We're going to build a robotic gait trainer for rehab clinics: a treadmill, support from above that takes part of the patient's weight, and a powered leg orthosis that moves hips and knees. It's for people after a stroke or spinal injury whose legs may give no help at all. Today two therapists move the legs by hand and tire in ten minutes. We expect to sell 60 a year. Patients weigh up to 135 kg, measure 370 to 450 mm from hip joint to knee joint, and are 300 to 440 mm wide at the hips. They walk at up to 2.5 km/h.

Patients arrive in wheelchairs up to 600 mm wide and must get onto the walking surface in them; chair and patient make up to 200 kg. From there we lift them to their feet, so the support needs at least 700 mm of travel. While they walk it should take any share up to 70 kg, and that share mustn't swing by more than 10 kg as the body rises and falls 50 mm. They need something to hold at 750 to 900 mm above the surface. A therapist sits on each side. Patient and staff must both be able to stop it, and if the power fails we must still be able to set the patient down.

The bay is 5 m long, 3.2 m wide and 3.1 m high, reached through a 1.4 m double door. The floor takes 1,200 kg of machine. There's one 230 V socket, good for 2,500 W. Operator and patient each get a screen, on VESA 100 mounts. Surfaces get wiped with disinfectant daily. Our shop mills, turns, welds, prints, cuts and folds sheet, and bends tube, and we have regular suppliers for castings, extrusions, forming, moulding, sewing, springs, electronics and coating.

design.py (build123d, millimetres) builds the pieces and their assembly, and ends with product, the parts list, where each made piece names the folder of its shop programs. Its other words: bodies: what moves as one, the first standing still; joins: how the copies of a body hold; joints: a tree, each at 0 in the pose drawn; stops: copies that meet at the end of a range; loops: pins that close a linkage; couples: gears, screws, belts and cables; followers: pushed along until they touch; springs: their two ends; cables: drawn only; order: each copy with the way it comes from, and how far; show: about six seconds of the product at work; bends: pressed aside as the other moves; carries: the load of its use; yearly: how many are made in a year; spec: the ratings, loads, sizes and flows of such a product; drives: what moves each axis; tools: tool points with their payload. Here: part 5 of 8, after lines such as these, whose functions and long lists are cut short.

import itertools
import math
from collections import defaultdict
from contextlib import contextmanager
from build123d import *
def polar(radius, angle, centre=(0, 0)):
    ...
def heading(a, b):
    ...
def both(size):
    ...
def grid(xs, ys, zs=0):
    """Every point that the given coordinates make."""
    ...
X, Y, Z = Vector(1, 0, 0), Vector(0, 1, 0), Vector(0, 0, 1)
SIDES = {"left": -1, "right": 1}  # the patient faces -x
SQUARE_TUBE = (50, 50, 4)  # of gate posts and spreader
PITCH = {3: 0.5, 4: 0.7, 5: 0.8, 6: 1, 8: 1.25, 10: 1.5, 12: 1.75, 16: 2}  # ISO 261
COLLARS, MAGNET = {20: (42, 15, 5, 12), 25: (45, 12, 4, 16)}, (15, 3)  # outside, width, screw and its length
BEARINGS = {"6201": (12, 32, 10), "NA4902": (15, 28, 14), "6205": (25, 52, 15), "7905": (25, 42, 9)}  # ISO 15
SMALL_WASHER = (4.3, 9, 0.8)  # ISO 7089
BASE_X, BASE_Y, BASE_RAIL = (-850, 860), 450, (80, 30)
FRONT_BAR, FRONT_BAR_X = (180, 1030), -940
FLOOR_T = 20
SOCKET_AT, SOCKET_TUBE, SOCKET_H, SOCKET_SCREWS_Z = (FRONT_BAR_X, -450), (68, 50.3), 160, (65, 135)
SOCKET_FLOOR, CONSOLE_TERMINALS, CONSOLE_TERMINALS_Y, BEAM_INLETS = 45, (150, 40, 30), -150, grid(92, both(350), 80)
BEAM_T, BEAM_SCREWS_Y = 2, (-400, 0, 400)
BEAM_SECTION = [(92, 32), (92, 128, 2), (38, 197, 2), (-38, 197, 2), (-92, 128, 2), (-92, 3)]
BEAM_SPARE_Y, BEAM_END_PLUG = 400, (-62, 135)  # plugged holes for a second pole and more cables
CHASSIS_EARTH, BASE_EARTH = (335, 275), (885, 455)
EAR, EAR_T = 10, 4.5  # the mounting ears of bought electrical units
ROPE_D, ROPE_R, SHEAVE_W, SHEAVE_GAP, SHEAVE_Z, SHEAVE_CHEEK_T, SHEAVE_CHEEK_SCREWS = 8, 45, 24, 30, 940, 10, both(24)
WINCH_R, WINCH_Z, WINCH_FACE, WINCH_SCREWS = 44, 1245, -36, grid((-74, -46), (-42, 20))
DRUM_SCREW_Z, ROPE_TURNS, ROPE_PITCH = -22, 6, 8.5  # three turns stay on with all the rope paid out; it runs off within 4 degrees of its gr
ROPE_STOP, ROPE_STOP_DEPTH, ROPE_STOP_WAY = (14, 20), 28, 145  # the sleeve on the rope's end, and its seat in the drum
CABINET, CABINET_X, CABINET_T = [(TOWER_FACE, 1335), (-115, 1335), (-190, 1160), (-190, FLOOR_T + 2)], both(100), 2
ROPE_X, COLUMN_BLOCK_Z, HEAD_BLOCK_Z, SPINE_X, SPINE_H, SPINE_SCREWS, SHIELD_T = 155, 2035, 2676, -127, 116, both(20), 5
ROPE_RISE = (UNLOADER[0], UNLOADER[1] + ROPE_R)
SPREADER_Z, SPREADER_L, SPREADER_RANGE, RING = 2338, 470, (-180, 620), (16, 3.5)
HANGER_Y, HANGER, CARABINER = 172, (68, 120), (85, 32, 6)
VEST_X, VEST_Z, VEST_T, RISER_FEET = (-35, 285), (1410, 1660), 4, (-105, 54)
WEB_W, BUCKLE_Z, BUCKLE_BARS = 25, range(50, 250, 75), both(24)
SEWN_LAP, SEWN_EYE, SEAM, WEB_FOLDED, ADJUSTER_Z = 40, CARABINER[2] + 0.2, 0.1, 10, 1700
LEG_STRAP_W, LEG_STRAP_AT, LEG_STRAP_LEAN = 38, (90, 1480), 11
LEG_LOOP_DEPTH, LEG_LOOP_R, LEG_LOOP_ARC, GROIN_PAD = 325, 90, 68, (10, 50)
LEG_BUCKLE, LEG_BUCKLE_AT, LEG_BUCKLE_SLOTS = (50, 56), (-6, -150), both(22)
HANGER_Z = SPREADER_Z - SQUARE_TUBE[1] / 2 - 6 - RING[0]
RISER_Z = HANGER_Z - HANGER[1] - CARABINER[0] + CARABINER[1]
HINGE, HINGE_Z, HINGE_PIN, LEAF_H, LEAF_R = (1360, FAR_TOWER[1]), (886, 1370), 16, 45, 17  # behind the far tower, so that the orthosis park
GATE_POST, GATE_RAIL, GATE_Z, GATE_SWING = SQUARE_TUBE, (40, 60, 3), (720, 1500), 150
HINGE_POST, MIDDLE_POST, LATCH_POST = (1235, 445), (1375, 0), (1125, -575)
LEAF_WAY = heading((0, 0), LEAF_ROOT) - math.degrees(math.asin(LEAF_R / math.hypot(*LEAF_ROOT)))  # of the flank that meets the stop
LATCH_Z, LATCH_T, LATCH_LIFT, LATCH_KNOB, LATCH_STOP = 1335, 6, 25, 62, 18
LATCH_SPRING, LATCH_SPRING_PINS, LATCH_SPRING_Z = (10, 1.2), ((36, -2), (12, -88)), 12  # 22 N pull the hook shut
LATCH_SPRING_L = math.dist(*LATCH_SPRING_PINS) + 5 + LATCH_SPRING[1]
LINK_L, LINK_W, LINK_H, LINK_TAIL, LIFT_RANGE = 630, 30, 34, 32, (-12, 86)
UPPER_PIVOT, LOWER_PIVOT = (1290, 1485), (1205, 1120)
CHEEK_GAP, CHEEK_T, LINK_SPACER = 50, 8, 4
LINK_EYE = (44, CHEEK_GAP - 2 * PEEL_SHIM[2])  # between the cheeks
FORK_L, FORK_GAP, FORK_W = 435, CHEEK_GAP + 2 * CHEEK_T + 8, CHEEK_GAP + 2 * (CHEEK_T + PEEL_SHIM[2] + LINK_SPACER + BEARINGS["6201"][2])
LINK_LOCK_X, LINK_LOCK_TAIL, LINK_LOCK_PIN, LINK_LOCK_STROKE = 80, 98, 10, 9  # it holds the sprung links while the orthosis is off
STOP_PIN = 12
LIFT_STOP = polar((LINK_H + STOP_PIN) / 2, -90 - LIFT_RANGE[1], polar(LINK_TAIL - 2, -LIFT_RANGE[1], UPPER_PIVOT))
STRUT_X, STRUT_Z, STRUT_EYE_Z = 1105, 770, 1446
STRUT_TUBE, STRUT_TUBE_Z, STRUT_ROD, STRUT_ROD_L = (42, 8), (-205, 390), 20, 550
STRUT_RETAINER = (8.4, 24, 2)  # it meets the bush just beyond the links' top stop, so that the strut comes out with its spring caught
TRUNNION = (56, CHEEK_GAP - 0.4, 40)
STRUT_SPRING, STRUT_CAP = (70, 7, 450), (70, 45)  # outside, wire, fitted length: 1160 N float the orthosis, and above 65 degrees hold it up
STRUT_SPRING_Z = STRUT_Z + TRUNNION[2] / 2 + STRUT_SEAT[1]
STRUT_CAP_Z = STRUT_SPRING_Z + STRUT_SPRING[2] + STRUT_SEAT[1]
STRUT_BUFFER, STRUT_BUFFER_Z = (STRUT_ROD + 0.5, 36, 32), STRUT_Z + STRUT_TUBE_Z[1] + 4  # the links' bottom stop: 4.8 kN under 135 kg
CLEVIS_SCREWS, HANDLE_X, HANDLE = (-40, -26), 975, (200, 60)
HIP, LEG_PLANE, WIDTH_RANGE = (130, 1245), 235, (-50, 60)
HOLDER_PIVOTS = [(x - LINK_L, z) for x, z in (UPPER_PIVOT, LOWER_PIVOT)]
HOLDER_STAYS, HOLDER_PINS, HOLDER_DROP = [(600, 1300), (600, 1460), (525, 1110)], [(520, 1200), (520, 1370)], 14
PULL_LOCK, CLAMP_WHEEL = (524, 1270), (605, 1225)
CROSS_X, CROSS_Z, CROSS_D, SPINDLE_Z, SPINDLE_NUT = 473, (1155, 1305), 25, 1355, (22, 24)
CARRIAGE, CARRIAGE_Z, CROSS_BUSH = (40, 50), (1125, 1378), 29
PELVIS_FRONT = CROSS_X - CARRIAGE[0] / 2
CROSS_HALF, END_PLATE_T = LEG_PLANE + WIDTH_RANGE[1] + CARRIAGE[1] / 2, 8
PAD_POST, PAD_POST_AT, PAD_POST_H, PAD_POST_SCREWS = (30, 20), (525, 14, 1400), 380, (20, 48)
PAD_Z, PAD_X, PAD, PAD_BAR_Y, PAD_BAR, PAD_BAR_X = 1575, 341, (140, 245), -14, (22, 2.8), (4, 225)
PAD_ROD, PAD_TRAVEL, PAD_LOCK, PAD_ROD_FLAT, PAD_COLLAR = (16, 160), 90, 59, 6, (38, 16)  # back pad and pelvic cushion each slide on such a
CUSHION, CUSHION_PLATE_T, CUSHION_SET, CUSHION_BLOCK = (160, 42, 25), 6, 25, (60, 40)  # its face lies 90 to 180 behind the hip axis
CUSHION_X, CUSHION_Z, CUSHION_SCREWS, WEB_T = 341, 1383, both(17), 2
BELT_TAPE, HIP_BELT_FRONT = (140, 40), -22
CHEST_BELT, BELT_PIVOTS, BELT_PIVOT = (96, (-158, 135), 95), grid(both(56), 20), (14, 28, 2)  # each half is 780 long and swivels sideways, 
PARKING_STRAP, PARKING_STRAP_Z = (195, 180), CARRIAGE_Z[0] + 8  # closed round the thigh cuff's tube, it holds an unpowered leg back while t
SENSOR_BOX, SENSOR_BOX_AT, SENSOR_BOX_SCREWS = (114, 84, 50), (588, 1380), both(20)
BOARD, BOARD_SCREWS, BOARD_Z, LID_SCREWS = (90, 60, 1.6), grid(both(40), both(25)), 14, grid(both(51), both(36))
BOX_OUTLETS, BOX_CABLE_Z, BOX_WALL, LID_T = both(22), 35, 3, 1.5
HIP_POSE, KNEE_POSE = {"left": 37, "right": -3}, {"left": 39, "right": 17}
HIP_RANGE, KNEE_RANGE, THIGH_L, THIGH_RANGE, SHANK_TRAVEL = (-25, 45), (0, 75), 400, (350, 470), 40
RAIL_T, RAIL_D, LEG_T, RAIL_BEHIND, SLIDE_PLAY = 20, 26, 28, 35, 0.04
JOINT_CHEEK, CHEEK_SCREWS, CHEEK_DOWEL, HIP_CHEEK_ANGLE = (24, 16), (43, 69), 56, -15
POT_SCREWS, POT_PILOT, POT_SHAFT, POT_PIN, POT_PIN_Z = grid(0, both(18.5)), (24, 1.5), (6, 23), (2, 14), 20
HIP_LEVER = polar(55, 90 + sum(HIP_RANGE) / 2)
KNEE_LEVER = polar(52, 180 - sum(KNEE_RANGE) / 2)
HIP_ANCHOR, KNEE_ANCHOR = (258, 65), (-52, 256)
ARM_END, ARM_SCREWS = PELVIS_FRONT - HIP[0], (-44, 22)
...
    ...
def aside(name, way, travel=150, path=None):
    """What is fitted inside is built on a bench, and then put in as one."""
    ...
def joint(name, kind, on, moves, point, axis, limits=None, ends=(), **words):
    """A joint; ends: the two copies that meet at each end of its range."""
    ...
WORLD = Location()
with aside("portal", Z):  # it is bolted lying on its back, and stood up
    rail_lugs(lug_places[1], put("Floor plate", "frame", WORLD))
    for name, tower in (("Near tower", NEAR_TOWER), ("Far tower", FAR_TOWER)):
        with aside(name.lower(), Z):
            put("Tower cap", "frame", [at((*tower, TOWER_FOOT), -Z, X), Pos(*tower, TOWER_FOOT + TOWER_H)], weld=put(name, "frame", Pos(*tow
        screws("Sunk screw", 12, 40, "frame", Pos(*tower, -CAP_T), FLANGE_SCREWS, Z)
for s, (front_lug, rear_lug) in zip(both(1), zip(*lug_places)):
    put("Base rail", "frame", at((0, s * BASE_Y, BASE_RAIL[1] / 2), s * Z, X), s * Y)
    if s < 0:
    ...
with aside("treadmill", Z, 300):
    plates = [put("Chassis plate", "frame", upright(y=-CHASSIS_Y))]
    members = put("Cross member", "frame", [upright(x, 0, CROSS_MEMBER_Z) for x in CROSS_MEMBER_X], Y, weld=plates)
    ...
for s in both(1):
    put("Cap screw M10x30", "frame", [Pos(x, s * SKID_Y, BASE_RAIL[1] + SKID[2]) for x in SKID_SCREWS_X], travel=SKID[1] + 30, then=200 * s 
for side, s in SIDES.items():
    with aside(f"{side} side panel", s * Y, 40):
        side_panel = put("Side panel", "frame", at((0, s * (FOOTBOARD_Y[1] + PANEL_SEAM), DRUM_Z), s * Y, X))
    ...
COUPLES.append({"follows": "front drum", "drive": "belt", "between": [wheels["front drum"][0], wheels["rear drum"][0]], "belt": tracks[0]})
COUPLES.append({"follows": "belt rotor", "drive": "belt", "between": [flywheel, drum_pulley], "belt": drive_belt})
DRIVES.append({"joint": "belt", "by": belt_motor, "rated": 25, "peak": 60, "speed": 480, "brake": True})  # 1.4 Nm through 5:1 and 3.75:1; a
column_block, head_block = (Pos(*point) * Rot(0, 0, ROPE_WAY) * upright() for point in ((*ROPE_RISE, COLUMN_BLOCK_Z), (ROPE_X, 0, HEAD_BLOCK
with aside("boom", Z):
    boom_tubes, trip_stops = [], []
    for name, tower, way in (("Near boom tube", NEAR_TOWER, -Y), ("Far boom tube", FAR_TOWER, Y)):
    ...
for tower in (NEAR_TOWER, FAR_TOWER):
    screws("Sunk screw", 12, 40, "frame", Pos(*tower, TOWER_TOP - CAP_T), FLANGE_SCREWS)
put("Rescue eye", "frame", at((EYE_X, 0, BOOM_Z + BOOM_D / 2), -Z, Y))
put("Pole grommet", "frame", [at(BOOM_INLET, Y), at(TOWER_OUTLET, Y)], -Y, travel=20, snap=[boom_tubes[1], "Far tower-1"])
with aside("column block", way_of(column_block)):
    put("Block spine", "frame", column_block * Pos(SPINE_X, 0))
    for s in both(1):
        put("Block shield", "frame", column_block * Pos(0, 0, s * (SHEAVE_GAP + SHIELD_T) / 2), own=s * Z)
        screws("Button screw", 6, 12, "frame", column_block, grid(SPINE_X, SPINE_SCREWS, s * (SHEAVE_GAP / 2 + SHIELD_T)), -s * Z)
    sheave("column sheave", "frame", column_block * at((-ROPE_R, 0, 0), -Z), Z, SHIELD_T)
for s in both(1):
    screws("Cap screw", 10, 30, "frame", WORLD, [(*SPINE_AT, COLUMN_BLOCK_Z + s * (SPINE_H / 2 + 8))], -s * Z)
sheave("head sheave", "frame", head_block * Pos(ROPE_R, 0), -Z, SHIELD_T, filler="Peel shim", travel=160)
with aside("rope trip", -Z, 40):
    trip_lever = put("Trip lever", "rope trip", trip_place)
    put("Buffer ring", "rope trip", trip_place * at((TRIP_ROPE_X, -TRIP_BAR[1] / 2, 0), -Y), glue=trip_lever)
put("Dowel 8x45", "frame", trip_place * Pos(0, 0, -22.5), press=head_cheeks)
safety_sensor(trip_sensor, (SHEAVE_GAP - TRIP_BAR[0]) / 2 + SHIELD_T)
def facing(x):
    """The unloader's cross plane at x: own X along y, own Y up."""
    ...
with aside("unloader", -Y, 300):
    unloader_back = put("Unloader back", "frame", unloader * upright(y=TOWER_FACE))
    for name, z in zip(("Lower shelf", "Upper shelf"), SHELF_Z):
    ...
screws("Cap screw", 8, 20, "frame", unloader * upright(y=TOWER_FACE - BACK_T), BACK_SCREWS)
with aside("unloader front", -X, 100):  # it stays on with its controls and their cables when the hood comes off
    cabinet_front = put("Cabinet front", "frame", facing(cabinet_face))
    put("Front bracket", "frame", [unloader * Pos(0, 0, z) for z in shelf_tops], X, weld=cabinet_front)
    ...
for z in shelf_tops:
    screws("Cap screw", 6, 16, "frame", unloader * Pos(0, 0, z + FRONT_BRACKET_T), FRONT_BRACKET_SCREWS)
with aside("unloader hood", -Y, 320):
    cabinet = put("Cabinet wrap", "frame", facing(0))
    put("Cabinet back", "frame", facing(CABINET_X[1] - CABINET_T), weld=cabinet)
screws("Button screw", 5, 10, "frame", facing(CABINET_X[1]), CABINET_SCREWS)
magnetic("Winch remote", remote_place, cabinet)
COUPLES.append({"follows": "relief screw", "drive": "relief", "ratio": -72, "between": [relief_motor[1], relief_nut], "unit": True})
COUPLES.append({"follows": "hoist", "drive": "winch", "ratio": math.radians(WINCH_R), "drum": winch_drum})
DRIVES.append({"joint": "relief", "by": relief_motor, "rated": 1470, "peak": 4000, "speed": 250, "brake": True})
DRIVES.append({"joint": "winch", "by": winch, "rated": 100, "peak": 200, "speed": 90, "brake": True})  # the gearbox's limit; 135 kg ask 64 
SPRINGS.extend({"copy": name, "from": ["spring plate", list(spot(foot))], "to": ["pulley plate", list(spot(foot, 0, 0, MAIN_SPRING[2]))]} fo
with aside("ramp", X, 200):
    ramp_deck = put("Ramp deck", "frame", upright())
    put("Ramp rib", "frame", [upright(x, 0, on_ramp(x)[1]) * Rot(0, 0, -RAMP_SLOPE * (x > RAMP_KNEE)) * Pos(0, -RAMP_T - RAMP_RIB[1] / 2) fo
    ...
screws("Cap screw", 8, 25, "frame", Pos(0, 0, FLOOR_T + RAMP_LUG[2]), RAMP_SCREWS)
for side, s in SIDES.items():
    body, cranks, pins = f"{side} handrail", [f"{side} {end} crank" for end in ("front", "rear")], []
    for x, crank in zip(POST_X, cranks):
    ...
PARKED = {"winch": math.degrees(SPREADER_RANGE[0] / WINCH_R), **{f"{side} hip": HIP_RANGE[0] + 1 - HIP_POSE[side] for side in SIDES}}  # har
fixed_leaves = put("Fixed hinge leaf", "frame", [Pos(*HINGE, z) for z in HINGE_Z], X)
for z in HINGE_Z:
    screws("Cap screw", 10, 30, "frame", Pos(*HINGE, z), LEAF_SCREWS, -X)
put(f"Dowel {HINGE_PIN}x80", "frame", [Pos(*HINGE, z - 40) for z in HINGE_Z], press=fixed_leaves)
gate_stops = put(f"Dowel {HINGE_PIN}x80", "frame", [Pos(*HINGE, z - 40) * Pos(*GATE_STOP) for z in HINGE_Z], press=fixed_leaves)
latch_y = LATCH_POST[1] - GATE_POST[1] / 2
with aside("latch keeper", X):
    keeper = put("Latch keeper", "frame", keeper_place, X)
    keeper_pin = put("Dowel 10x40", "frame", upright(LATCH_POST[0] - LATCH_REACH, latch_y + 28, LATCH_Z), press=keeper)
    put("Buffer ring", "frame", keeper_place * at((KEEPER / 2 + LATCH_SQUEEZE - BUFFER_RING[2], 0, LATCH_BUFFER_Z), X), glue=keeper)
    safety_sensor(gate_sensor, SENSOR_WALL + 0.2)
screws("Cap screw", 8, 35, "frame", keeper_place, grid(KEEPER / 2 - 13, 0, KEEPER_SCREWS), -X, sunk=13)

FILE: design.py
with aside("gate frame", Z, 50):
    middle_post = put("Gate post", "gate", Pos(*MIDDLE_POST, GATE_Z[0]))
    gate_posts = [middle_post]
    gate_cheeks = put("Gate cheek", "gate", [upright(y=y) for y in (-CHEEK_GAP / 2, CHEEK_GAP / 2 + CHEEK_T)], -X, weld=middle_post)
    for rail_name, post_name, post in (("Hinge rail", "Gate post", HINGE_POST), ("Latch rail", "Latch post", LATCH_POST)):
        middle, _, slant = rail_run(post)
        rails = put(rail_name, "gate", [Pos(*middle, z) * Rot(0, 0, -slant) * Rot(-90, 0, 0) for z in (GATE_Z[0] + 110, GATE_Z[1] - 40)], X, weld=gate_cheeks[post[1] > 0])
        gate_posts.append(put(post_name, "gate", Pos(*post, GATE_Z[0]), weld=rails))
    leaves = put("Gate hinge leaf", "gate", [Pos(*HINGE, z) * Rot(0, 0, LEAF_WAY) for z in HINGE_Z], Y, weld=gate_posts[1])
    put("Hinge bush", "gate", [Pos(*HINGE, z) for z in HINGE_Z], -Z, press=leaves)
    put("Post plug", "gate", [Pos(*post, GATE_Z[1]) for post in (MIDDLE_POST, HINGE_POST, LATCH_POST)], press=gate_posts)
    stop_pin = put(f"Dowel {STOP_PIN}x70", "gate", upright(LIFT_STOP[0], 35, LIFT_STOP[1]), press=gate_cheeks[0])
latch_place = upright(LATCH_POST[0], latch_y, LATCH_Z)
hook = put("Latch hook", "latch", latch_place * Pos(0, 0, 0.2), travel=20)
screws("Knob", 8, 6, "latch", latch_place, [(LATCH_KNOB, 0, LATCH_T + 0.2)])
put("Thrust washer", "gate", latch_place * Pos(0, 0, 7), travel=10)
bolt(10, 60, "gate", latch_place * Pos(0, 0, 30 - GATE_POST[1]))
latch_stop = put("Dowel 6x60", "gate", latch_place * Pos(0, LATCH_STOP, -GATE_POST[1] - 2), press=gate_posts[2])
spring_place = latch_place * at((*LATCH_SPRING_PINS[0], LATCH_SPRING_Z), polar(1, heading(*LATCH_SPRING_PINS)), polar(1, heading(*LATCH_SPRING_PINS) + 90)) * Pos(0, 0, -(5 + LATCH_SPRING[1]) / 2)
SPRINGS.append({"copy": put("Latch spring", "gate", spring_place, -Y, travel=30), "from": ["gate", list(spot(spring_place, 0, 0, LATCH_SPRING_L))], "to": ["latch", list(spot(spring_place))]})
for body, host, point, length in zip(("latch", "gate"), (hook, gate_posts[2]), LATCH_SPRING_PINS, (12, 20)):
    join("glue", screws("Cap screw", 5, length, body, latch_place, [(*point, LATCH_SPRING_Z + 1)]), host)  # thread locker
joint("latch", "hinge", "gate", "latch", spot(latch_place), -Y, (0, LATCH_LIFT), [(hook, keeper_pin), (hook, latch_stop)], holds_by="hand")
joint("gate", "hinge", "frame", "gate", (*HINGE, HINGE_Z[0]), Z, (0, GATE_SWING), [(gate_posts[2], keeper), (leaves[0], gate_stops[0])], after={"latch": LATCH_LIFT, **PARKED, "lift": LIFT_RANGE[1]})

# ---- Parallelogram and its spring strut

clevis_place = upright(STRUT_X, 0, STRUT_EYE_Z)
with aside("strut", -X):
    strut_tube = put("Strut tube", "strut", Pos(STRUT_X, 0, STRUT_Z))
    put("Trunnion", "strut", Pos(STRUT_X, 0, STRUT_Z), -Z, travel=240)
    strut_bush = put("Strut bush", "strut", at((STRUT_X, 0, STRUT_BUFFER_Z), -Z), Z, press=strut_tube)
    strut_buffer = put("Strut buffer", "strut", Pos(STRUT_X, 0, STRUT_BUFFER_Z), glue=strut_bush)
    put("Spring guide", "strut", Pos(STRUT_X, 0, STRUT_Z + TRUNNION[2] / 2), travel=420)
    strut_spring = put("Strut spring", "strut", Pos(STRUT_X, 0, STRUT_SPRING_Z), travel=420)
    with aside("strut rod", Z, 420):
        strut_rod = put("Strut rod", "strut rod", Pos(STRUT_X, 0, STRUT_EYE_Z - EYE_L))
        strut_cap = put("Strut cap", "strut rod", Pos(STRUT_X, 0, STRUT_CAP_Z), travel=200)
        put("Dowel 8x45", "strut rod", upright(STRUT_X, 22.5, STRUT_CAP_Z + STRUT_CAP[1] / 2), press=[strut_rod, strut_cap])
        put("Spring guide", "strut rod", at((STRUT_X, 0, STRUT_CAP_Z), -Z), travel=420)
        stud, = screws("Set screw", 8, 25, "strut rod", WORLD, [(STRUT_X, 0, STRUT_EYE_Z - EYE_L + 11)])
        with aside("strut eye", Z, 30):
            eye = put("Rod eye", "strut rod", clevis_place * Rot(0, 0, 90))
            needle_bearing(clevis_place, "strut rod", "upper link", eye)
        join("glue", [strut_rod, eye], stud)  # thread locker: the spring twists as it works
    rod_end = at((STRUT_X, 0, STRUT_EYE_Z - EYE_L - STRUT_ROD_L), -Z)
    put("Strut retainer", "strut rod", rod_end, travel=340)
    screws("Cap screw", 8, 20, "strut rod", rod_end, [(0, 0, STRUT_RETAINER[2])], sunk=330)
put("Shoulder bolt 10x16", "strut", [at((STRUT_X, s * (CHEEK_GAP / 2 + CHEEK_T + 4), STRUT_Z), s * Y) for s in both(1)], glue=strut_tube)  # thread locker
put("Strut clevis", "upper link", clevis_place, Z)
bolt(PIN, RAIL_T, "upper link", clevis_place)
for name, pivot in (("Lower link", LOWER_PIVOT), ("Upper link", UPPER_PIVOT)):
    body, place = name.lower(), upright(pivot[0], 0, pivot[1])
    width, seat = FORK_W if pivot == LOWER_PIVOT else LINK_EYE[1], BEARINGS["6201"][2]
    with aside(body, -X if pivot == LOWER_PIVOT else Z, 260):
        link = put(name, body, place)
        put("Link sleeve", "pelvis", place * Pos(-LINK_L, 0, seat - LINK_EYE[1] / 2))
        if pivot == LOWER_PIVOT:
            put("Link spacer", "gate", [place * at((0, 0, s * (FORK_W / 2 - seat - LINK_SPACER)), s * Z) for s in both(1)])
        else:
            put("Link sleeve", "gate", place * Pos(0, 0, seat - LINK_EYE[1] / 2))
        for s in both(1):
            for x, across, other in ((0, width, "gate"), (-LINK_L, LINK_EYE[1], "pelvis")):
                join("press", bearing("6201", place * at((x, 0, s * (across / 2 - seat)), s * Z), body, other)[0], link)
    if pivot == LOWER_PIVOT:
        put("Peel shim", "gate", [place * at((0, 0, s * (CHEEK_GAP / 2 + CHEEK_T)), s * Z) for s in both(1)], Z, travel=40)
        bolt(12, FORK_W, "gate", place)
        lock_place = place * Pos(LINK_LOCK_X, 0, FORK_W / 2)
        link_lock = unit([("Lock body", body), ("Lock pin", "link lock")], lock_place, travel=30)
    else:
        put("Peel shim", "gate", [place * at((0, 0, s * LINK_EYE[1] / 2), s * Z) for s in both(1)], Z, travel=40)
        cheek_bolt("gate", place)
handle_place = Pos(HANDLE_X, 0, UPPER_PIVOT[1] + LINK_H / 2)
put("Handle", "upper link", handle_place)
screws("Cap screw", 6, 20, "upper link", handle_place, grid(both(HANDLE[0] / 2), 0, 9))
screws("Cap screw", 6, 20, "upper link", Pos(STRUT_X, 0, UPPER_PIVOT[1] - LINK_H / 2 - 9), grid(CLEVIS_SCREWS, 0), Z)

joint("lift", "hinge", "gate", "upper link", spot(place), Y, LIFT_RANGE, [(strut_cap, strut_buffer), (link, stop_pin)], after=PARKED)
joint("lower link", "hinge", "gate", "lower link", (LOWER_PIVOT[0], 0, LOWER_PIVOT[1]), Y)
joint("link lock", "slide", "lower link", "link lock", spot(lock_place), Y, (0, LINK_LOCK_STROKE), [link_lock] * 2, holds_by="hand")
joint("level", "hinge", "upper link", "pelvis", spot(place, -LINK_L, 0), Y)
joint("strut swing", "hinge", "gate", "strut", (STRUT_X, 0, STRUT_Z), Y)
joint("strut stroke", "slide", "strut", "strut rod", (STRUT_X, 0, STRUT_Z + STRUT_TUBE_Z[1]), Z)
LOOPS.append({"between": ["lower link", "pelvis"], "at": [LOWER_PIVOT[0] - LINK_L, 0, LOWER_PIVOT[1]], "axis": list(Y)})
LOOPS.append({"between": ["strut rod", "upper link"], "at": list(spot(clevis_place)), "axis": list(Y)})
SPRINGS.append({"copy": strut_spring, "from": ["strut", [STRUT_X, 0, STRUT_SPRING_Z]], "to": ["strut rod", [STRUT_X, 0, STRUT_SPRING_Z + STRUT_SPRING[2]]]})

# ---- Holder

holder_faces = {side: at((0, s * (CHEEK_GAP / 2 + CHEEK_T), 0), s * Y, -s * X) for side, s in SIDES.items()}
with aside("holder", -X, 220):
    put("Holder plate", "pelvis", upright(y=-CHEEK_GAP / 2))
    put("Holder stay", "pelvis", [upright(x, 0, z) for x, z in HOLDER_STAYS], Y)
    put("Holder plate", "pelvis", upright(y=CHEEK_GAP / 2 + CHEEK_T), Y)
    for side, s in SIDES.items():
        screws("Button screw", 6, 20, "pelvis", holder_faces[side], [(-s * x, z) for x, z in HOLDER_STAYS])
for x, z in HOLDER_PIVOTS:
    put("Peel shim", "pelvis", [at((x, s * LINK_EYE[1] / 2, z), s * Y) for s in both(1)], math.copysign(1, z - HIP[1]) * Z, travel=45)
    cheek_bolt("pelvis", upright(x, 0, z))
sensor_boxes = {side: holder_faces[side] * Pos(-s * SENSOR_BOX_AT[0], SENSOR_BOX_AT[1]) for side, s in SIDES.items()}
for side, box in sensor_boxes.items():
    case = put("Sensor box", "pelvis", box)
    for points, z in ((BOARD_SCREWS, BOARD_Z), (LID_SCREWS, SENSOR_BOX[2] - LID_T)):
        put("Insert M3x6", "pelvis", [box * Pos(x, y, z) for x, y, _ in points], press=case)
    screws("Button screw", 5, 10, "pelvis", box, grid(SENSOR_BOX_SCREWS, 0, 3))
    put("Sensor board", "pelvis", box * at((0, 0, BOARD_Z), Z, -SIDES[side] * X))
    screws("Button screw", 3, 8, "pelvis", box * Pos(0, 0, BOARD_Z + BOARD[2]), BOARD_SCREWS)
    rear = -SIDES[side] * X
    for point, way in ((rear * SENSOR_BOX[0] / 2, rear), *(((x, -SENSOR_BOX[1] / 2, 0), -Y) for x in BOX_OUTLETS)):  # the orthosis unplugs here
        panel_part("Panel socket", "pelvis", box * Pos(0, 0, BOX_CABLE_Z) * at(point, way, way.cross(Z)), BOX_WALL)
    put("Hole plug", "pelvis", box * at(Z * BOX_CABLE_Z - rear * SENSOR_BOX[0] / 2, -rear), travel=10, snap=case)
    put("Sensor box lid", "pelvis", box * Pos(0, 0, SENSOR_BOX[2]))
    screws("Button screw", 3, 8, "pelvis", box * Pos(0, 0, SENSOR_BOX[2]), LID_SCREWS)

# ---- Legs

def leg_joint(place, out, parent, child, hub, seat):
    """Shaft, bearings, cheeks and potentiometer of a hip or knee; the cheeks' tails lie along the place's X."""
    outward = place * at((0, 0, 0), out * Z, X)
    with aside(f"{child} shaft", way_of(outward), 80):
        shaft = put("Joint shaft", child, outward, press=hub)
        put("Dowel 2x14", child, outward * at((0, -POT_PIN[1] / 2, POT_PIN_Z), Y), travel=20, press=shaft)
    put("Dowel 8x45", parent, place * Pos(CHEEK_DOWEL, 0, -22.5), press=seat)
    for s in both(1):
        face = place * at((0, 0, s * LEG_T / 2), s * Z, X)
        put("Joint spacer", child, face * Pos(0, 0, (RAIL_T - LEG_T) / 2))  # thrust washer
        join("press", bearing("NA4902", face, parent, child)[1], shaft)
        put("Joint cheek", parent, face)
        screws("Cap screw", 6, 20, parent, face, grid(CHEEK_SCREWS, 0, JOINT_CHEEK[1] - 6), sunk=6)
    face = outward * Pos(0, 0, LEG_T / 2 + JOINT_CHEEK[1])
    unit([("Potentiometer", parent), ("Potentiometer shaft", child, Pos(0, 0, 10 - POT_SHAFT[1]))], face)
    screws("Button screw", 3, 8, parent, face * Pos(0, 0, 2), POT_SCREWS)


def leg_drive(name, kind, anchor, lever, out, parent, child):
    """The ball screw drive from anchor to lever; gives the place of its axis, and its length."""
    case, rod, nut, rotor = (f"{name} {part}" for part in ("drive", "screw", "nut", "rotor"))
    along, length = (lever - anchor).normalized(), (lever - anchor).length
    beside = along.cross(Y) * (1 if kind == "Hip" else -1)
    axis = at(anchor, along, beside)
    with aside(f"{name} drive", -beside if kind == "Hip" else beside, path=[list(-beside * 30), list(out * -Y * 80)] if kind == "Hip" else None):
        housing = put("Nut housing", case, axis)
        cylinder = put("Guide cylinder", case, axis, own=-Z)
        needle_bearing(at(anchor, Y), case, parent, cylinder)
        with aside(f"{name} nut", along, 40):
            sleeve = put("Nut sleeve", nut, axis)
            for z, own in zip(NUT_BEARINGS_Z, both(Z)):
                join("press", bearing("7905", axis * Pos(0, 0, z), case, nut, own), [housing, sleeve])
        face = axis * Pos(0, 0, HOUSING_Z[1])
        put("Preload shim", case, face * Pos(0, 0, -PRELOAD_SHIM[2]))
        put("Motor plate", case, face)
        screws("Cap screw", 4, 16, case, face * Pos(0, 0, MOTOR_PLATE_T), HOUSING_SCREWS)
        with aside(f"{name} motor", -along, 30):
            motor_face = face * Pos(MOTOR_OFFSET, 0, -MOTOR_FLANGE_T)
            motor = unit([("Joint motor", case), ("Joint motor rotor", rotor, Pos(0, 0, 6 - MOTOR[1]))], motor_face, -Z, 30)
            put("Motor flange", case, motor_face)
            screws("Sunk screw", 3, 8, case, motor_face * Pos(0, 0, MOTOR_FLANGE_T), MOTOR_SCREWS)
        put("Washer M4", case, [face * Pos(MOTOR_OFFSET, y, MOTOR_PLATE_T) for _, y, _ in MOTOR_FLANGE_SCREWS], travel=10)
        screws("Cap screw", 4, 10, case, face * Pos(MOTOR_OFFSET, 0, MOTOR_PLATE_T + SMALL_WASHER[2]), MOTOR_FLANGE_SCREWS)
        pulleys = axis * Pos(0, 0, SLEEVE_Z[1] - PULLEY_W)
        large = put("Nut pulley", nut, pulleys * Rot(0, 0, 180), glue=sleeve)
        screws("Set screw", 5, 10, nut, pulleys, [(-BEARINGS["7905"][0] / 2 - 10, 0, PULLEY_W / 2)], X)
        small = put(f"{kind} pulley", rotor, pulleys * Pos(MOTOR_OFFSET, 0), glue=motor[1])
        screws("Set screw", 3, 3, rotor, pulleys, [(MOTOR_OFFSET + 6, 0, PULLEY_W / 2)], -X)
        belt = put(f"{kind} drive belt", case, pulleys * Pos(0, 0, PULLEY_W / 2), "wound")
        sensor_z = length - EYE_L - FORCE_SENSOR[1]
        pair = unit([("Ball nut", nut, Pos(0, 0, SLEEVE_Z[1] - BALL_NUT[1])), ("Ball screw", rod, Pos(0, 0, sensor_z))], axis, travel=140)
        put("Stop buffer", rod, axis * Pos(0, 0, sensor_z - BUFFER[1]), press=pair[1])
        sensor = put("Force sensor", rod, axis * Pos(0, 0, sensor_z))
        eye = put("Rod eye", rod, at(lever, Y, along), own=X)
        join("glue", [cylinder, pair[0], pair[1], eye], [housing, sleeve, sensor, sensor])  # thread locker: the screw's torque reverses at every step
        needle_bearing(at(lever, Y), rod, child, eye)
    bolt(PIN, LEG_T, parent, at(anchor, out * Y))
    bolt(PIN, RAIL_T, child, at(lever, out * Y))
    joint(f"{name} swing", "hinge", parent, case, anchor, Y)
    joint(f"{name} stroke", "slide", case, rod, spot(face), along)
    joint(nut, "hinge", case, nut, spot(face), along)
    joint(rotor, "hinge", case, rotor, spot(face, MOTOR_OFFSET, 0), along)
    LOOPS.append({"between": [rod, child], "at": list(lever), "axis": list(Y)})
    COUPLES.append({"follows": nut, "drive": f"{name} stroke", "ratio": -360 / BALL_LEAD, "between": pair, "unit": True})
    COUPLES.append({"follows": rotor, "drive": nut, "between": [small, large], "belt": belt})
    DRIVES.append({"joint": name, "by": motor, **({"rated": 50, "peak": 280, "speed": 148} if kind == "Hip" else {"rated": 29, "peak": 160, "speed": 255})})
    return axis, length


def rod_clamp(body, place):
    copy = put("Rod clamp", body, place)
    screws("Cap screw", 6, 16, body, place, grid(0, CLAMP_SCREWS, CLAMP_SEAT), sunk=CLAMP_H)
    return copy


def clamp_lever(body, place, turn):
    screws("Clamp lever", 6, 25, body, place, [(*CLAMP_LEVER, CLAMP_H)], x=polar(1, turn))


def rod_plugs(name, body, place, size, rod):
    put(name, body, [place * at(end, way) for end, way in zip(cuff_rod_line(size)[::2], (-X, -Z))], travel=8, press=rod)


def cuff(kind, body, limb, point, thick, x, out):
    """A cuff on its angled tube, clamped to the outer face of a limb; its padded strap opens at the front, under a tape."""
    toward = 1 if kind == "Thigh" else -1
    face = limb * at((*point, out * thick / 2), out * Z, toward * X)
    back = x + CUFFS[kind] + CUFF_PAD
    bend = limb * at((back + CLAMP_ROD_Z, point[1], out * (thick / 2 + CLAMP_ROD_Z)), out * Z, X)
    limb_clamp = rod_clamp(body, face)
    with aside(f"{body} {kind.lower()} rod", way_of(bend, X), CUFF_ROD[1]):
        rod = put("Cuff rod", body, bend, clamp=limb_clamp)
        rod_plugs("Cuff rod plug", body, bend, CUFF_ROD, rod)
    clamp_lever(body, face, out * (60 + 90 * toward))
    centre, pad_face = limb * at((x, point[1], -out * CUFF_IN), Y, X), limb * at((back, point[1], -out * CUFF_IN), X, out * Z)
    with aside(f"{body} {kind.lower()} cuff", way_of(limb, -out * Z), 80):
        shell = put(f"{kind} cuff", body, centre)
        tape = put(f"{kind} tape", body, centre, own=-X, sew=put(f"{kind} strap", body, centre * Rot(0, 0, 180), glue=shell))
        if (kind, out) == ("Calf", 1):
            put("Shin pad", body, centre, own=-X, glue=tape)
        put("Insert M6x10", body, [pad_face * Pos(0, y) for y in CLAMP_SCREWS], press=shell)
        join("clamp", rod_clamp(body, pad_face), rod)
    clamp_lever(body, pad_face, 0)


def foot_lifter(body, limb, ahead, out):
    face = limb * at((*LIFTER_CLAMP, out * RAIL_T / 2), out * Z, -X)
    put("Lifter clamp", body, face)
    screws("Cap screw", 5, 30, body, face, grid(0, LIFTER_SCREWS, LIFTER_BLOCK[2] - 5))
    bend = face * Pos(LIFTER_CLAMP[0] + ahead, 0, LIFTER_ROD_Z)
    rod = put("Lifter rod", body, bend, own=X, travel=70)
    rod_plugs("Lifter rod plug", body, bend, LIFTER_ROD, rod)
    screws("Knob", 6, 20, body, face, [(0, 0, LIFTER_BLOCK[2])])
    top = limb * Pos(-ahead, LIFTER_CLAMP[1], -out * CUFF_IN)
    straps = [top * at((0, 0, s * SLING[0] / 2), s * Z, s * X) for s in both(1)]
    coils = put("Lifter spring", body, [p * at((0, -LIFTER_STRAP, 0), -Y, Z) for p in straps])
    buckles = [copy_of("Lifter buckle", body, p * Pos(0, -LIFTER_STRAP)) for p in straps]
    STEPS[-1].extend({"put": [buckle], "along": coil} for buckle, coil in zip(buckles, coils))  # its eye is threaded into the spring's loop
    join("linked", coils, buckles)
    join("tie", put("Lifter strap", body, straps, "tied", tie=rod), buckles)
    sling_place = top * at((0, -LIFTER_STRAP - LIFTER_SPRING[2], 0), -X, Z)
    with aside(f"{body} foot sling", "threaded"):
        sling = put("Foot sling", body, sling_place)
        eyelets = put("Eyelet", body, [sling_place * at((s * SLING[0] / 2, 0, 0), s * X) for s in both(1)], crimp=sling)
    join("linked", coils, eyelets)


def leg(side):
    """One leg from hip arm to foot lifter; gives the places that its cables need."""
    out = -SIDES[side]
    carriage, upper, lower, calf, ankle = (f"{side} {part}" for part in ("hip side", "thigh rail", "thigh", "shank", "shank rail"))
    hip = upright(HIP[0], -out * LEG_PLANE, HIP[1])
    rail = hip * Rot(0, 0, -HIP_POSE[side])
    knee = rail * Pos(-RAIL_BEHIND, -THIGH_L)
    shank = knee * Rot(0, 0, KNEE_POSE[side])
    arm = put("Hip arm", carriage, hip)
    thigh_rail = put("Thigh rail", upper, rail)
    leg_joint(hip * Rot(0, 0, HIP_CHEEK_ANGLE), out, carriage, upper, thigh_rail, arm)
    thigh = put("Thigh", lower, knee, own=-X)
    shank_copy = put("Shank", calf, shank)
    leg_joint(knee * Rot(0, 0, 90), out, lower, calf, shank_copy, thigh)
    shank_rail = put("Shank rail", ankle, shank * Pos(SHANK_RAIL_X, 0), own=X)
    locks, drawn = [], []
    for name, body, limb, x, heights, thick in (("Thigh", lower, knee, RAIL_BEHIND, THIGH_SCREWS, LEG_T), ("Shank", calf, shank, SHANK_RAIL_X, SHANK_SCREWS, RAIL_T)):
        nut_plate = put(f"{name} nut plate", body, limb * Pos(x, 0, -out * (thick + NUT_PLATE[1]) / 2), own=-out * Z, travel=20)
        index, knob_place = f"{side} {name.lower()} index", limb * at((x, heights[1], out * thick / 2), out * Z)
        guide_screw, = screws("Cap screw", 6, 5 * round(thick / 5) + 10, body, limb, [(x, heights[0], out * thick / 2)], -out * Z)
        with aside(index, way_of(knob_place), 45):
            knob = put(f"Knob M6x{5 * round(thick / 5) + 10}", index, knob_place)
            put(f"{name} index sleeve", index, knob_place * at((0, 0, 0), -Z), travel=45, glue=knob)
        locks.append([guide_screw, knob])
        drawn.append({index: 360 * (thick - 3) / PITCH[6]})
        joint(index, "screw", body, index, spot(knob_place), way_of(knob_place), (0, drawn[-1][index]), pitch=PITCH[6], comes_out=True)
        join("glue", guide_screw, nut_plate)  # thread locker: the guide screw is set just snug
    hip_drive, hip_length = leg_drive(f"{side} hip", "Hip", spot(hip, *HIP_ANCHOR), spot(rail, *HIP_LEVER), out, carriage, upper)
    knee_drive, knee_length = leg_drive(f"{side} knee", "Knee", spot(knee, *KNEE_ANCHOR), spot(shank, *KNEE_LEVER), out, lower, calf)
    for name, body, place, fixings in (("hip", carriage, hip, HIP_COVER_SCREWS), ("knee", lower, knee, KNEE_COVER_SCREWS)):
        for half, s in (("outer", out), ("inner", -out)):
            cover = put(f"{side.capitalize()} {half} {name} cover", body, place, own=s * Z)
            if (name, half) == ("hip", "inner"):
                put("Side pad", body, place * at((0, 0, s * COVER_CROWN[-1][0]), s * Z), travel=20, glue=cover)
            screws("Button screw", 4, 12, body, place, [(*f, s * (LEG_T / 2 + 3)) for f in fixings], -s * Z)
    cuff("Thigh", lower, knee, THIGH_CLAMP, LEG_T, CUFF_X[side][0], out)
    cuff("Calf", calf, shank, CALF_CLAMP, RAIL_T, CUFF_X[side][1], out)
    cuff("Ankle", ankle, shank, ANKLE_CLAMP, SHANK_RAIL[1], CUFF_X[side][2], out)
    foot_lifter(calf, shank, LIFTER_AHEAD[side], out)
    joint(f"{side} hip", "hinge", carriage, upper, spot(hip), Y, [a - HIP_POSE[side] for a in HIP_RANGE])
    joint(f"{side} thigh length", "slide", upper, lower, spot(knee, RAIL_BEHIND, THIGH_SCREWS[0]), way_of(rail, -Y), (THIGH_RANGE[0] - THIGH_L - INDEX_RUN_OUT, THIGH_RANGE[1] - THIGH_L), [(thigh_rail, lock) for lock in locks[0][::-1]], holds_by=[BODIES[f"{side} thigh index"][1], thigh_rail], after=drawn[0])
    joint(f"{side} knee", "hinge", lower, calf, spot(knee), -Y, [a - KNEE_POSE[side] for a in KNEE_RANGE])
    joint(f"{side} shank length", "slide", calf, ankle, spot(shank, SHANK_RAIL_X, SHANK_SCREWS[1]), way_of(shank, -Y), (-SHANK_TRAVEL, SHANK_TRAVEL + INDEX_RUN_OUT), [(shank_rail, lock) for lock in locks[1]], holds_by=[shank_copy, shank_rail], after=drawn[1])
    return hip, knee, hip_drive, knee_drive, (hip_length, knee_length)


# ---- Pelvic frame

def pad_slide(body, place, rod, out=0):
    """The lever over a pad's rod, which is drawn out so far; it is set for the patient while the orthosis is raised."""
    lever, = screws("Clamp lever", 8, 20, "pelvis", place, [(0, PAD_ROD_FLAT + 20, PAD_LOCK)], -Y, Z)
    joint(f"{body} depth", "slide", "pelvis", body, spot(place, 0, 0, PAD_LOCK), -X, (-out, PAD_TRAVEL - out), [(rod, lever)] * 2, holds_by=[lever, rod], after={**PARKED, "lift": LIFT_RANGE[1]})


legs = {}
with aside("orthosis", None, path=[[0, 0, HOLDER_DROP], [-140, 0, 0], [0, 0, 300], [-1500, 0, 0]]):
    back_piece = put("Back piece", "pelvis", upright())
    put("Dowel 10x65", "pelvis", [upright(x, 32.5, z) for x, z in HOLDER_PINS], press=back_piece)
    cross_bars = put("Cross bar", "pelvis", [upright(CROSS_X, 0, z) for z in CROSS_Z], travel=360)
    screws("Set screw", 6, 6, "pelvis", WORLD, grid(CROSS_X - CROSS_D / 2 - 6, 0, CROSS_Z), X)
    for side, s in SIDES.items():
        body, across = f"{side} hip side", lambda y, z: at((CROSS_X, s * y, z), s * Y)
        width_stop = collar(CROSS_D, "pelvis", across(LEG_PLANE + WIDTH_RANGE[0] - CARRIAGE[1] / 2 - COLLARS[CROSS_D][1], CROSS_Z[0]), cross_bars[0], s * Y, 190)
        spindle = put("Width spindle", f"{side} spindle", across(0, SPINDLE_Z))
        with aside(f"{side} leg", s * Y, 200):
            legs[side] = leg(side)
            put("Dowel 6x20", body, at((PELVIS_FRONT - 10, s * LEG_PLANE, HIP[1] + sum(ARM_SCREWS) / 2), X), press=BODIES[body][0])
            carriage = put("Hip carriage", body, upright(CROSS_X, s * LEG_PLANE), X)
            screws("Cap screw", 8, 55, body, WORLD, [(CROSS_X + CARRIAGE[0] / 2, s * LEG_PLANE, HIP[1] + z) for z in ARM_SCREWS], -X)
            put("Cross bush", body, [at((CROSS_X, s * LEG_PLANE + e * CARRIAGE[1] / 2, z), -e * Y) for z in CROSS_Z for e in both(1)], own=-Z, travel=25, press=carriage)
            width_nut = put("Width nut", body, across(LEG_PLANE - SPINDLE_NUT[1] / 2, SPINDLE_Z), -Y, press=carriage)
            strap_place = upright(PELVIS_FRONT, s * LEG_PLANE, PARKING_STRAP_Z)
            with aside(f"{side} parking strap", s * Y, 60):
                put("Belt tape", body, strap_place * at((-WEB_T, PARKING_STRAP[1] - PARKING_STRAP[0] - BELT_TAPE[0] / 2, 0), -X, Y), s * Y, sew=put("Parking strap", body, strap_place))
            put("Washer M5", body, strap_place * at((-WEB_T, 0, 0), -X), travel=10)
            screws("Button screw", 5, 10, body, strap_place, [(-WEB_T - 1, 0)], X)
        end_plate = put("End plate", "pelvis", upright(CROSS_X, s * (CROSS_HALF + END_PLATE_T / 2)), s * Y)
        screws("Button screw", 8, 20, "pelvis", WORLD, grid(CROSS_X, s * (CROSS_HALF + END_PLATE_T), CROSS_Z), -s * Y)
        wheel_place = across(CROSS_HALF + END_PLATE_T + 0.5, SPINDLE_Z)
        put("Width wheel", f"{side} spindle", wheel_place)
        screws("Set screw", 6, 6, f"{side} spindle", wheel_place, [(10, 0, 5)], -X, sunk=2)
        screws("Knob", 8, 25, body, WORLD, [(CROSS_X, s * LEG_PLANE, CROSS_Z[0] - CROSS_D / 2 - 25)], Z)
        joint(f"{side} width", "slide", "pelvis", body, (CROSS_X, s * LEG_PLANE, CROSS_Z[1]), s * Y, WIDTH_RANGE, [(carriage, width_stop), (carriage, end_plate)])
        joint(f"{side} spindle", "hinge", "pelvis", f"{side} spindle", (CROSS_X, s * CROSS_HALF, SPINDLE_Z), s * Y)
        COUPLES.append({"follows": f"{side} spindle", "drive": f"{side} width", "ratio": -120, "between": [spindle, width_nut], "unit": True})
    put("Pad post", "pelvis", Pos(*PAD_POST_AT))
    screws("Cap screw", 6, 30, "pelvis", Pos(*PAD_POST_AT), grid(-PAD_POST[0] / 2 - 14, 0, PAD_POST_SCREWS), X)
    put("Belt tape", "pelvis", at((HIP_BELT_FRONT, 0, CUSHION_Z), -X, Y), travel=20, sew=put("Hip belt", "pelvis", Pos(0, 0, CUSHION_Z), travel=50))
    cushion_place = at((CUSHION_X, 0, CUSHION_Z), X, Y)
    put("Cushion block", "pelvis", cushion_place, -X)
    screws("Cap screw", 6, 80, "pelvis", WORLD, grid(PELVIS_FRONT - WEB_T - 66, CUSHION_SCREWS, CUSHION_Z), X)
    with aside("pelvic cushion", -X, PAD_ROD[1]):
        slid = cushion_place * Pos(0, 0, -CUSHION_SET)
        cushion_rod = put("Pad rod", "pelvic cushion", slid * Rot(0, 0, 90))
        cushion_plate = put("Cushion plate", "pelvic cushion", slid, -X)
        join("glue", screws("Sunk screw", 8, 25, "pelvic cushion", slid, [(0, 0, -CUSHION_PLATE_T)], Z), cushion_rod)  # thread locker
        put("Pelvic cushion", "pelvic cushion", slid * Pos(0, 0, -CUSHION_PLATE_T), -X, glue=cushion_plate)
    pad_slide("pelvic cushion", cushion_place, cushion_rod, CUSHION_SET)
put("Pull lock", "pelvis", holder_faces["left"] * Pos(*PULL_LOCK))
put("Clamp wheel", "pelvis", [at((CLAMP_WHEEL[0], s * (CHEEK_GAP / 2 - 0.2 + 14), CLAMP_WHEEL[1]), s * Y) for s in both(1)], travel=20)
slider_place = Pos(*PAD_POST_AT[:2], PAD_Z)
put("Pad slider", "pelvis", slider_place, travel=240)
screws("Clamp lever", 8, 20, "pelvis", slider_place, [(PAD_POST[0] / 2 + 20, 0, 0)], -X, -Z)
pad_place = at((PAD_X, 0, PAD_Z), X, Y)
bar_place = pad_place * Pos(PAD_BAR_Y, 0) * Rot(0, 0, 90)
with aside("pad bar", -X, 90):
    pad_bar = put("Pad bar", "pelvis", bar_place)
    put("Pad collar", "pelvis", bar_place * Pos(0, 0, PAD_LOCK), -X, glue=pad_bar)
    put("Pad bar plug", "pelvis", bar_place * Pos(0, 0, PAD_BAR_X[1]), travel=10, press=pad_bar)
with aside("back pad", -X, PAD_ROD[1]):
    pad_rod = put("Pad rod", "back pad", bar_place)
    pad_plate = put("Pad plate", "back pad", pad_place, -X)
    join("glue", screws("Sunk screw", 8, 25, "back pad", pad_place, [(PAD_BAR_Y, 0, -8)], Z), pad_rod)  # thread locker
    screws("Sunk screw", 8, 25, "back pad", pad_place * Pos(0, 0, -8), BELT_PIVOTS, Z)
    belt_places = [upright(PAD_X, y, PAD_Z) for y, *_ in BELT_PIVOTS]
    chest_belts = put("Chest belt", "back pad", belt_places, X, travel=20)
    put("Belt pivot", "back pad", [pad_place * Pos(p) for p in BELT_PIVOTS], travel=20)
    put("Lock nut M8", "back pad", [pad_place * Pos(x, y, 2 * WEB_T + 0.2 + BELT_PIVOT[2]) for x, y, _ in BELT_PIVOTS], travel=15)
    put("Back pad", "back pad", pad_place * Pos(0, 0, -8), -X, glue=pad_plate)
    put("Belt tape", "back pad", [p * at((CHEST_BELT[0] + SEAM, CHEST_BELT[2] - BELT_TAPE[0] / 2, 0), X, Y) for p in belt_places], Z, travel=BELT_TAPE[0], sew=chest_belts)
pad_slide("back pad", pad_place * Pos(PAD_BAR_Y, 0), pad_rod)
screws("Knob", 8, 16, "pelvis", WORLD, [(PAD_POST_AT[0], PAD_BAR_Y - PAD_BAR[0] / 2 - 16, PAD_Z)], Y)

# ---- Console

pole = Pos(*POLE)


def pole_screw(place):
    screws("Set screw", 8, 10, "frame", place, [(0, -POLE_D / 2 - 10, 0)], Y)


def screen(name, place):
    put("VESA plate", "frame", place)
    screws("Sunk screw", 6, 20, "frame", place * Pos(0, 0, VESA_T), VESA_SCREWS)
    unit([(f"{name} screen", "frame"), (f"{name} panel", "frame")], place * Pos(0, 0, VESA_T))
    screws("Button screw", 4, 12, "frame", place, VESA, Z)


terminal_place = at((FRONT_BAR_X, CONSOLE_TERMINALS_Y, BASE_RAIL[1]), Z, Y)
put("Console terminals", "frame", terminal_place)
screws("Cap screw", 5, 12, "frame", terminal_place, ears(CONSOLE_TERMINALS, z=EAR_T))
screws("Set screw", 8, 10, "frame", Pos(*SOCKET_AT, BASE_RAIL[1]), grid(POLE_D / 2 + 10, 0, SOCKET_SCREWS_Z), -X)
with aside("beam cover", Z, 220):
    beam_cover = put("Beam cover", "frame", upright(FRONT_BAR_X))
    for s in both(1):
        beam_end = upright(FRONT_BAR_X, s * (FRONT_BAR[1] / 2 + 1 + BEAM_T / 2))
        put("Cover hole plug", "frame", beam_end * at((*BEAM_END_PLUG, -s * BEAM_T / 2), -s * Z), snap=put("Beam end", "frame", beam_end, s * Y, weld=beam_cover))
    put("Grommet", "frame", [Pos(FRONT_BAR_X) * at(p, -X) for p in BEAM_INLETS], X, snap=beam_cover)
    put("Pole hole plug", "frame", Pos(FRONT_BAR_X, BEAM_SPARE_Y, BEAM_SECTION[2][1]), snap=beam_cover)
screws("Button screw", 5, 10, "frame", WORLD, grid(FRONT_BAR_X + BEAM_SECTION[-1][0], BEAM_SCREWS_Y, BASE_RAIL[1] / 2), X)
console_pole = put("Console pole", "frame", pole, travel=200)
put("Cover hole plug", "frame", [upright(FRONT_BAR_X) * place for place in key_holes()], travel=8, snap=beam_cover)
tray_place = pole * Rot(0, 0, TRAY_TURN) * at((0, 0, TRAY_Z), -Z, X)
put("Tray bracket", "frame", tray_place * Pos(0, 0, TRAY_T + BRACKET_H / 2), Z, travel=800)
screws("Knob", 8, 16, "frame", tray_place * Pos(0, 0, TRAY_T + BRACKET_H / 2), [(0, -POLE_D / 2 - 16, 0)], Y)
put("Keyboard tray", "frame", tray_place, Z)
screws("Button screw", 6, 12, "frame", tray_place, TRAY_SCREWS, Z)
keyboard_place = tray_place * at(KEYBOARD_AT, -Z, X)
put("Keyboard", "frame", keyboard_place)
screws("Button screw", 4, 8, "frame", keyboard_place * Pos(0, 0, -TRAY_T), KEYBOARD_SCREWS, Z)
bracket_place = pole * Pos(0, 0, SCREEN_Z) * Rot(0, 0, 180)
put("Screen bracket", "frame", bracket_place, travel=400)
pole_screw(bracket_place)
operator_place = pole * upright(0, -SCREEN_REACH, SCREEN_Z)
screen("Operator", operator_place)
sleeve_place = pole * Pos(0, 0, ARM_Z) * Rot(0, 0, ARM_TURN - 90)
put("Arm sleeve", "frame", sleeve_place, travel=160)
pole_screw(sleeve_place)
pole_cap = put("Pole cap", "frame", sleeve_place * Pos(0, 0, ARM_SLEEVE[1] / 2))
put("Pole grommet", "frame", pole * Pos(0, 0, POLE_TOP + 1), snap=pole_cap, travel=10)
pole_screw(sleeve_place * Pos(0, 0, (POLE_TOP - ARM_Z + ARM_SLEEVE[1] / 2) / 2))
arm_place = sleeve_place * at((0, ARM_HUB, 0), Y, -X) * Rot(0, 0, ARM_RISE)
forearm_place = arm_place * Pos(ARM_L, 0) * Rot(0, 0, -ARM_RISE - FOREARM_DROP)
head_place = forearm_place * Pos(FOREARM_L, 0) * Rot(0, 0, FOREARM_DROP - SCREEN_TILT)
patient_place = head_place * at((SCREEN_HEAD[0], 0, SCREEN_HEAD[1] / 2), X, -Z)
with aside("screen arm", way_of(arm_place)):
    put("Screen head", "frame", head_place)
    screen("Patient", patient_place)
    put("Screen forearm", "frame", forearm_place, own=-Z)
    screws("Cap screw", 10, 40, "frame", head_place, [(0, 0, 10 - FOREARM_W)], Z, sunk=10)
    put("Screen arm", "frame", arm_place)
    screws("Cap screw", 10, 60, "frame", arm_place, [(ARM_L, 0, ARM_W - 10)], sunk=10)
screws("Cap screw", 10, 60, "frame", arm_place, [(0, 0, ARM_W - 10)], sunk=10)
put("Pole grommet", "frame", [pole * at((0, 2 * POLE_WALL - POLE_D / 2, z), -Y) for z in POLE_OUTLETS_Z], snap=console_pole, travel=10)
pendant_place = pole * Rot(0, 0, -55) * upright(0, -POLE_D / 2, 670)
magnetic("Belt remote", pendant_place, console_pole, PENDANT_MAGNETS)

# ---- Control cabinet

control = Pos(*CONTROL_AT, FLOOR_T)
inlet_place = control * at(INLET_AT, X, Y)

with aside("control cabinet", Y, 80):
    control_cabinet = put("Control cabinet", "frame", control)
    put("Clinch stud", "frame", [control * at(p, Y) for p in (*unit_studs(), CONTROL_EARTH)], -Y, press=control_cabinet)
    put("Clinch nut", "frame", [*(control * at(p, Y) for p in DOOR_SCREWS), *(inlet_place * Pos(x, 0) for x in both(24))], own=-Z, travel=20, press=control_cabinet)
screws("Button screw", 8, 12, "frame", control, CONTROL_SCREWS, -Y)
put("Grommet", "frame", [control * at(p, Y) for p in CONTROL_OUTLETS], snap=control_cabinet)
put("Mains inlet", "frame", inlet_place)
screws("Button screw", 5, 10, "frame", inlet_place, grid(both(24), 0, 4))
for name, x, z in sorted(((name, *p) for name, points in CONTROL_UNITS.items() for p in points), key=lambda u: -abs(u[1])):  # from the walls inward
    place, past_flange = control * at((x, CONTROL_T, z), Y, X), Vector(-0.7 * x, 220)
    put(name, "frame", place, travel=30, then=past_flange)
    for fastener, rise in (("Washer M5", 0), ("Lock nut M5", 1)):
        put(fastener, "frame", [place * Pos(p) for p in ears(UNIT_SIZES[name], z=EAR_T + rise)], travel=UNIT_SIZES[name][2] + 8, then=past_flange)
for name, point in (("Mains switch", SWITCH_AT), ("Mains breaker", BREAKER_AT)):
    panel_part(name, "frame", control * at(point, -X, Y), CONTROL_T, 32)
# Earth points of cabinet, base frame and treadmill, on masked spots
earth_stud = control * at(CONTROL_EARTH, Y)
put("Washer M5", "frame", earth_stud * Pos(0, 0, CONTROL_T), travel=16)
put("Lock nut M5", "frame", earth_stud * Pos(0, 0, CONTROL_T + 1), travel=16)
screws("Button screw", 8, 12, "frame", WORLD, [(*BASE_EARTH, FLOOR_T)])
put("Control door", "frame", control * at((0, 0, 0), X, Y), Y)
screws("Button screw", 5, 10, "frame", control * Pos(0, CABINET_T), DOOR_SCREWS, -Y)

# ---- Spreader and harness

with aside("harness", Z, 100):
    spreader = put("Spreader", "harness", upright(ROPE_X, 0, SPREADER_Z))
    put("Spreader plug", "harness", [at((ROPE_X, s * SPREADER_L / 2, SPREADER_Z), s * Y, X) for s in both(1)], press=spreader)
    eye_places = [at((ROPE_X, y, SPREADER_Z), way, X) for y, way in ((-HANGER_Y, -Z), (HANGER_Y, -Z), (0, Z))]
    eye_bolts = put("Eye bolt", "harness", [p * Pos(0, 0, SQUARE_TUBE[1] / 2) for p in eye_places])
    put("Spreader sleeve", "harness", [p * Pos(0, 0, -SQUARE_TUBE[1] / 2) for p in eye_places], own=-Z)
    put("Lock nut M8", "harness", [p * at((0, 0, -SQUARE_TUBE[1] / 2), -Z) for p in eye_places])
    risers = []
    for s, eye_bolt in zip(both(1), eye_bolts):
        eye = upright(ROPE_X, s * HANGER_Y, HANGER_Z)
        clips = put("Carabiner", "harness", [eye * Pos(x, CARABINER[1] / 2 - HANGER[1]) for x in both(HANGER[0])], -Z)
        hangers = put("Hanger strap", "harness", [eye * Rot(0, 0, heading((0, 0), (x, -HANGER[1]))) * upright() for x in both(HANGER[0])], "threaded", tie=clips)
        join("tie", hangers, eye_bolt)
        put("Cross strap", "harness", eye * Pos(0, 0, RING[1] + SEAM + 1.5 * WEB_T), sew=hangers)
        leans = [heading((x, RISER_Z), (foot, VEST_Z[1])) for x, foot in zip(both(HANGER[0]), RISER_FEET)]
        runs = [eye * at((x, RISER_Z - HANGER_Z, 0), polar(s, lean - 90), polar(1, lean)) for x, lean in zip(both(HANGER[0]), leans)]
        adjusters = put("Strap adjuster", "harness", [run * upright(RISER_Z - ADJUSTER_Z, -(SEWN_EYE + WEB_T) / 2) for run in runs])
        risers += put("Riser strap", "harness", runs, "threaded", tie=clips)
        join("tie", risers[-2:], adjusters)
    vest = put("Harness vest", "harness", Pos(0, 0, VEST_Z[0]), -Z, travel=150, sew=risers)
    buckle_places = [at((VEST_X[0] - WEB_T, 0, VEST_Z[0] + z), -X, Y) for z in BUCKLE_Z]
    buckles = put("Buckle", "harness", buckle_places)
    put("Buckle strap", "harness", buckle_places, "threaded", tie=buckles, sew=vest)
    for s in both(1):
        loop = Pos(0, s * LEG_STRAP_AT[0], LEG_STRAP_AT[1]) * Rot(-s * LEG_STRAP_LEAN, 0, 0) * upright()
        leg_buckle = put("Leg buckle", "harness", loop * at((LEG_BUCKLE_AT[0] + SEWN_EYE / 2, LEG_BUCKLE_AT[1], 0), X, Z))
        put("Buckle tab", "harness", loop, "threaded", linked=leg_buckle, sew=vest)
        leg_strap = put("Leg strap", "harness", loop, "threaded", tie=leg_buckle, sew=vest)
        put("Groin pad", "harness", loop * Pos(HIP[0], LEG_LOOP_R - LEG_LOOP_DEPTH) * Rot(0, 0, LEG_LOOP_ARC / 2 + 90), own=X, travel=40, glue=leg_strap)

# ---- Rope and cables

GREY, DARK, EARTH, ROPE = "#77756e rubber", "black rubber", "#9ab520 rubber", "#e4e0d4 plastic"


def cable(d, finish, *runs, ease=None):
    """A cable along runs (body, place, corners); it begins to turn as far before a corner as ease and its neighbours allow."""
    corners = [(body, spot(place, *p)) for body, place, run in runs for p in run]
    lengths = [(b - a).length for (_, a), (_, b) in zip(corners, corners[1:])]
    ways = [(b - a).normalized() for (_, a), (_, b) in zip(corners, corners[1:])]
    turns = [0, *(math.tan(math.radians(a.get_angle(b)) / 2) + 0.01 for a, b in zip(ways, ways[1:])), 0]
    through = [(*corners[0], ways[0])]
    for k, (body, corner) in enumerate(corners[1:-1], 1):
        reach = min(ease or 8 * d, *(lengths[n] * turns[k] / (turns[n] + turns[n + 1]) for n in (k - 1, k)))
        through += [(body, corner - ways[k - 1] * reach, ways[k - 1]), (body, corner + ways[k] * reach, ways[k])]
    through.append((*corners[-1], ways[-1]))
    through = through[:1] + [b for a, b in zip(through, through[1:]) if (b[1] - a[1]).length > 0.5]
    CABLES.append({"d": d, "finish": finish, "through": [[body, list(p), list(way)] for body, p, way in through]})


def lane(k, corners, pitch=9):
    """The corners of the k-th cable of a loom of nine at most."""
    return [Vector(c) + Vector(k % 3 - 1, (k + k // 3) % 3 - 1, k // 3 - 1) * pitch for c in corners]


def plug(place, size, x, rise):
    """From a unit's plug at x straight out to a height over its foot."""
    return "frame", place, [(x, 12 - size[1] / 2, z) for z in (size[2] + 10, rise)]


def back(run):
    return *run[:2], run[2][::-1]


def terminal(name, x=0, copy=0):
    """From a plug in the control cabinet to the wiring plane behind the door."""
    u, z = CONTROL_UNITS[name][copy]
    return plug(control * at((u, CONTROL_T, z), Y, X), UNIT_SIZES[name], x, 214)


def around(body, place, radius, angles, pitch=0):
    """A rope's points on a sheave or drum."""
    turn = math.copysign(90, angles[-1] - angles[0])
    return [[body, list(spot(place, *polar(radius, a), pitch * a / 360)), list(way_of(place, Vector(polar(1, a + turn))))] for a in angles]


rope_leaves = 90 - math.degrees(math.atan2(HEAD_BLOCK_Z - COLUMN_BLOCK_Z, math.dist((ROPE_X, 0), ROPE_RISE) - 2 * ROPE_R))
CABLES.append({"d": ROPE_D, "finish": ROPE, "through": [
    *(["frame", list(spot(drum_place * rope_anchor(), 0, 0, z)), list(way_of(drum_place * rope_anchor(), -Z))] for z in (ROPE_STOP[1], ROPE_D - ROPE_STOP_DEPTH)),
    *around("frame", drum_place, WINCH_R, range(360 * ROPE_TURNS - 30, -1, -30), ROPE_PITCH),
    *around("pulley plate", facing(0) * Pos(0, SHEAVE_Z), ROPE_R, range(180, 361, 45)),
    *around("frame", column_block * Pos(-ROPE_R, 0), ROPE_R, (0, rope_leaves)),
    *around("frame", head_block * Pos(ROPE_R, 0), ROPE_R, (rope_leaves, 120, 180)),
    ["harness", list(spot(eye_places[2], 0, 0, SQUARE_TUBE[1] / 2 + 6 + 2 * RING[0])), [0, 0, -1]]]})

# In the control cabinet
WALL_X = SWITCH_AT[0] + 17
cable(8, DARK, ("frame", inlet_place, [(0, 0, -28), (0, 0, -62), (107, 0, -62)]), ("frame", control, [(WALL_X, 217, 780), (WALL_X, SWITCH_AT[1], 880), (WALL_X, SWITCH_AT[1], SWITCH_AT[2] - 7)]))
cable(8, DARK, ("frame", control, [(WALL_X, SWITCH_AT[1] - 7, SWITCH_AT[2]), (WALL_X, BREAKER_AT[1], SWITCH_AT[2]), (WALL_X, BREAKER_AT[1], BREAKER_AT[2] + 7)]))
cable(8, DARK, ("frame", control, [(WALL_X, BREAKER_AT[1] + 7, BREAKER_AT[2]), (WALL_X, 217, BREAKER_AT[2])]), back(terminal("Mains filter", -10)))
cable(4, EARTH, ("frame", inlet_place, [(-8, 0, -28), (-8, 0, -48)]), ("frame", earth_stud, [(0, 0, 60), (0, 0, 16)]))
LINKS = [(8, ("Mains filter", -35), ("Transformer", 80)), (8, ("Transformer", -80), ("Power supply", -55)), (6, ("Transformer", -40), ("Target computer", -120)), (6, ("Transformer", -20), ("Host computer", -60)),
         (8, ("Transformer", 20), ("Belt contactor", -12)), (4, ("Stop relay", 15), ("Belt contactor", 0)),
         (8, ("Power supply", 55), ("Fuse block", 14)), (8, ("Power supply", 40), ("Fuse block", 9)), (8, ("Fuse block", -9), ("Contactor", -12, 0)), (8, ("Contactor", 12, 0), ("Contactor", -12, 1)), (8, ("Contactor", 12, 1), ("Fuse block", -4)),
         (6, ("Fuse block", 0), ("Shunt regulator", 0)), (4, ("Fuse block", -14), ("Stop relay", -15)), (4, ("Stop relay", 10), ("Contactor", 0, 0)),
         (4, ("Stop relay", 6), ("Contactor", 0, 1)), (4, ("Stop relay", 2), ("Target computer", -100)), (5, ("Target computer", -80), ("Host computer", -80)),
         (4, ("Stop relay", 12.5), ("Current controller", 12, 2)), *((4, ("Current controller", 16, k), ("Current controller", 12, k + 1)) for k in range(2, 5)),  # by these the gate latch stops the legs alone
         *((8, ("Fuse block", 4), ("Current controller", -25, k)) for k in range(6)), *((4, ("Target computer", 12 * k - 60), ("Current controller", 0, k)) for k in range(6))]
for d, source, load in LINKS:
    cable(d, DARK if d > 5 else GREY, terminal(*source), back(terminal(*load)))

# Along the floor to the treadmill, the unloader and the console
OUTLET_X = CONTROL_AT[0] + CONTROL_OUTLETS[0][0]
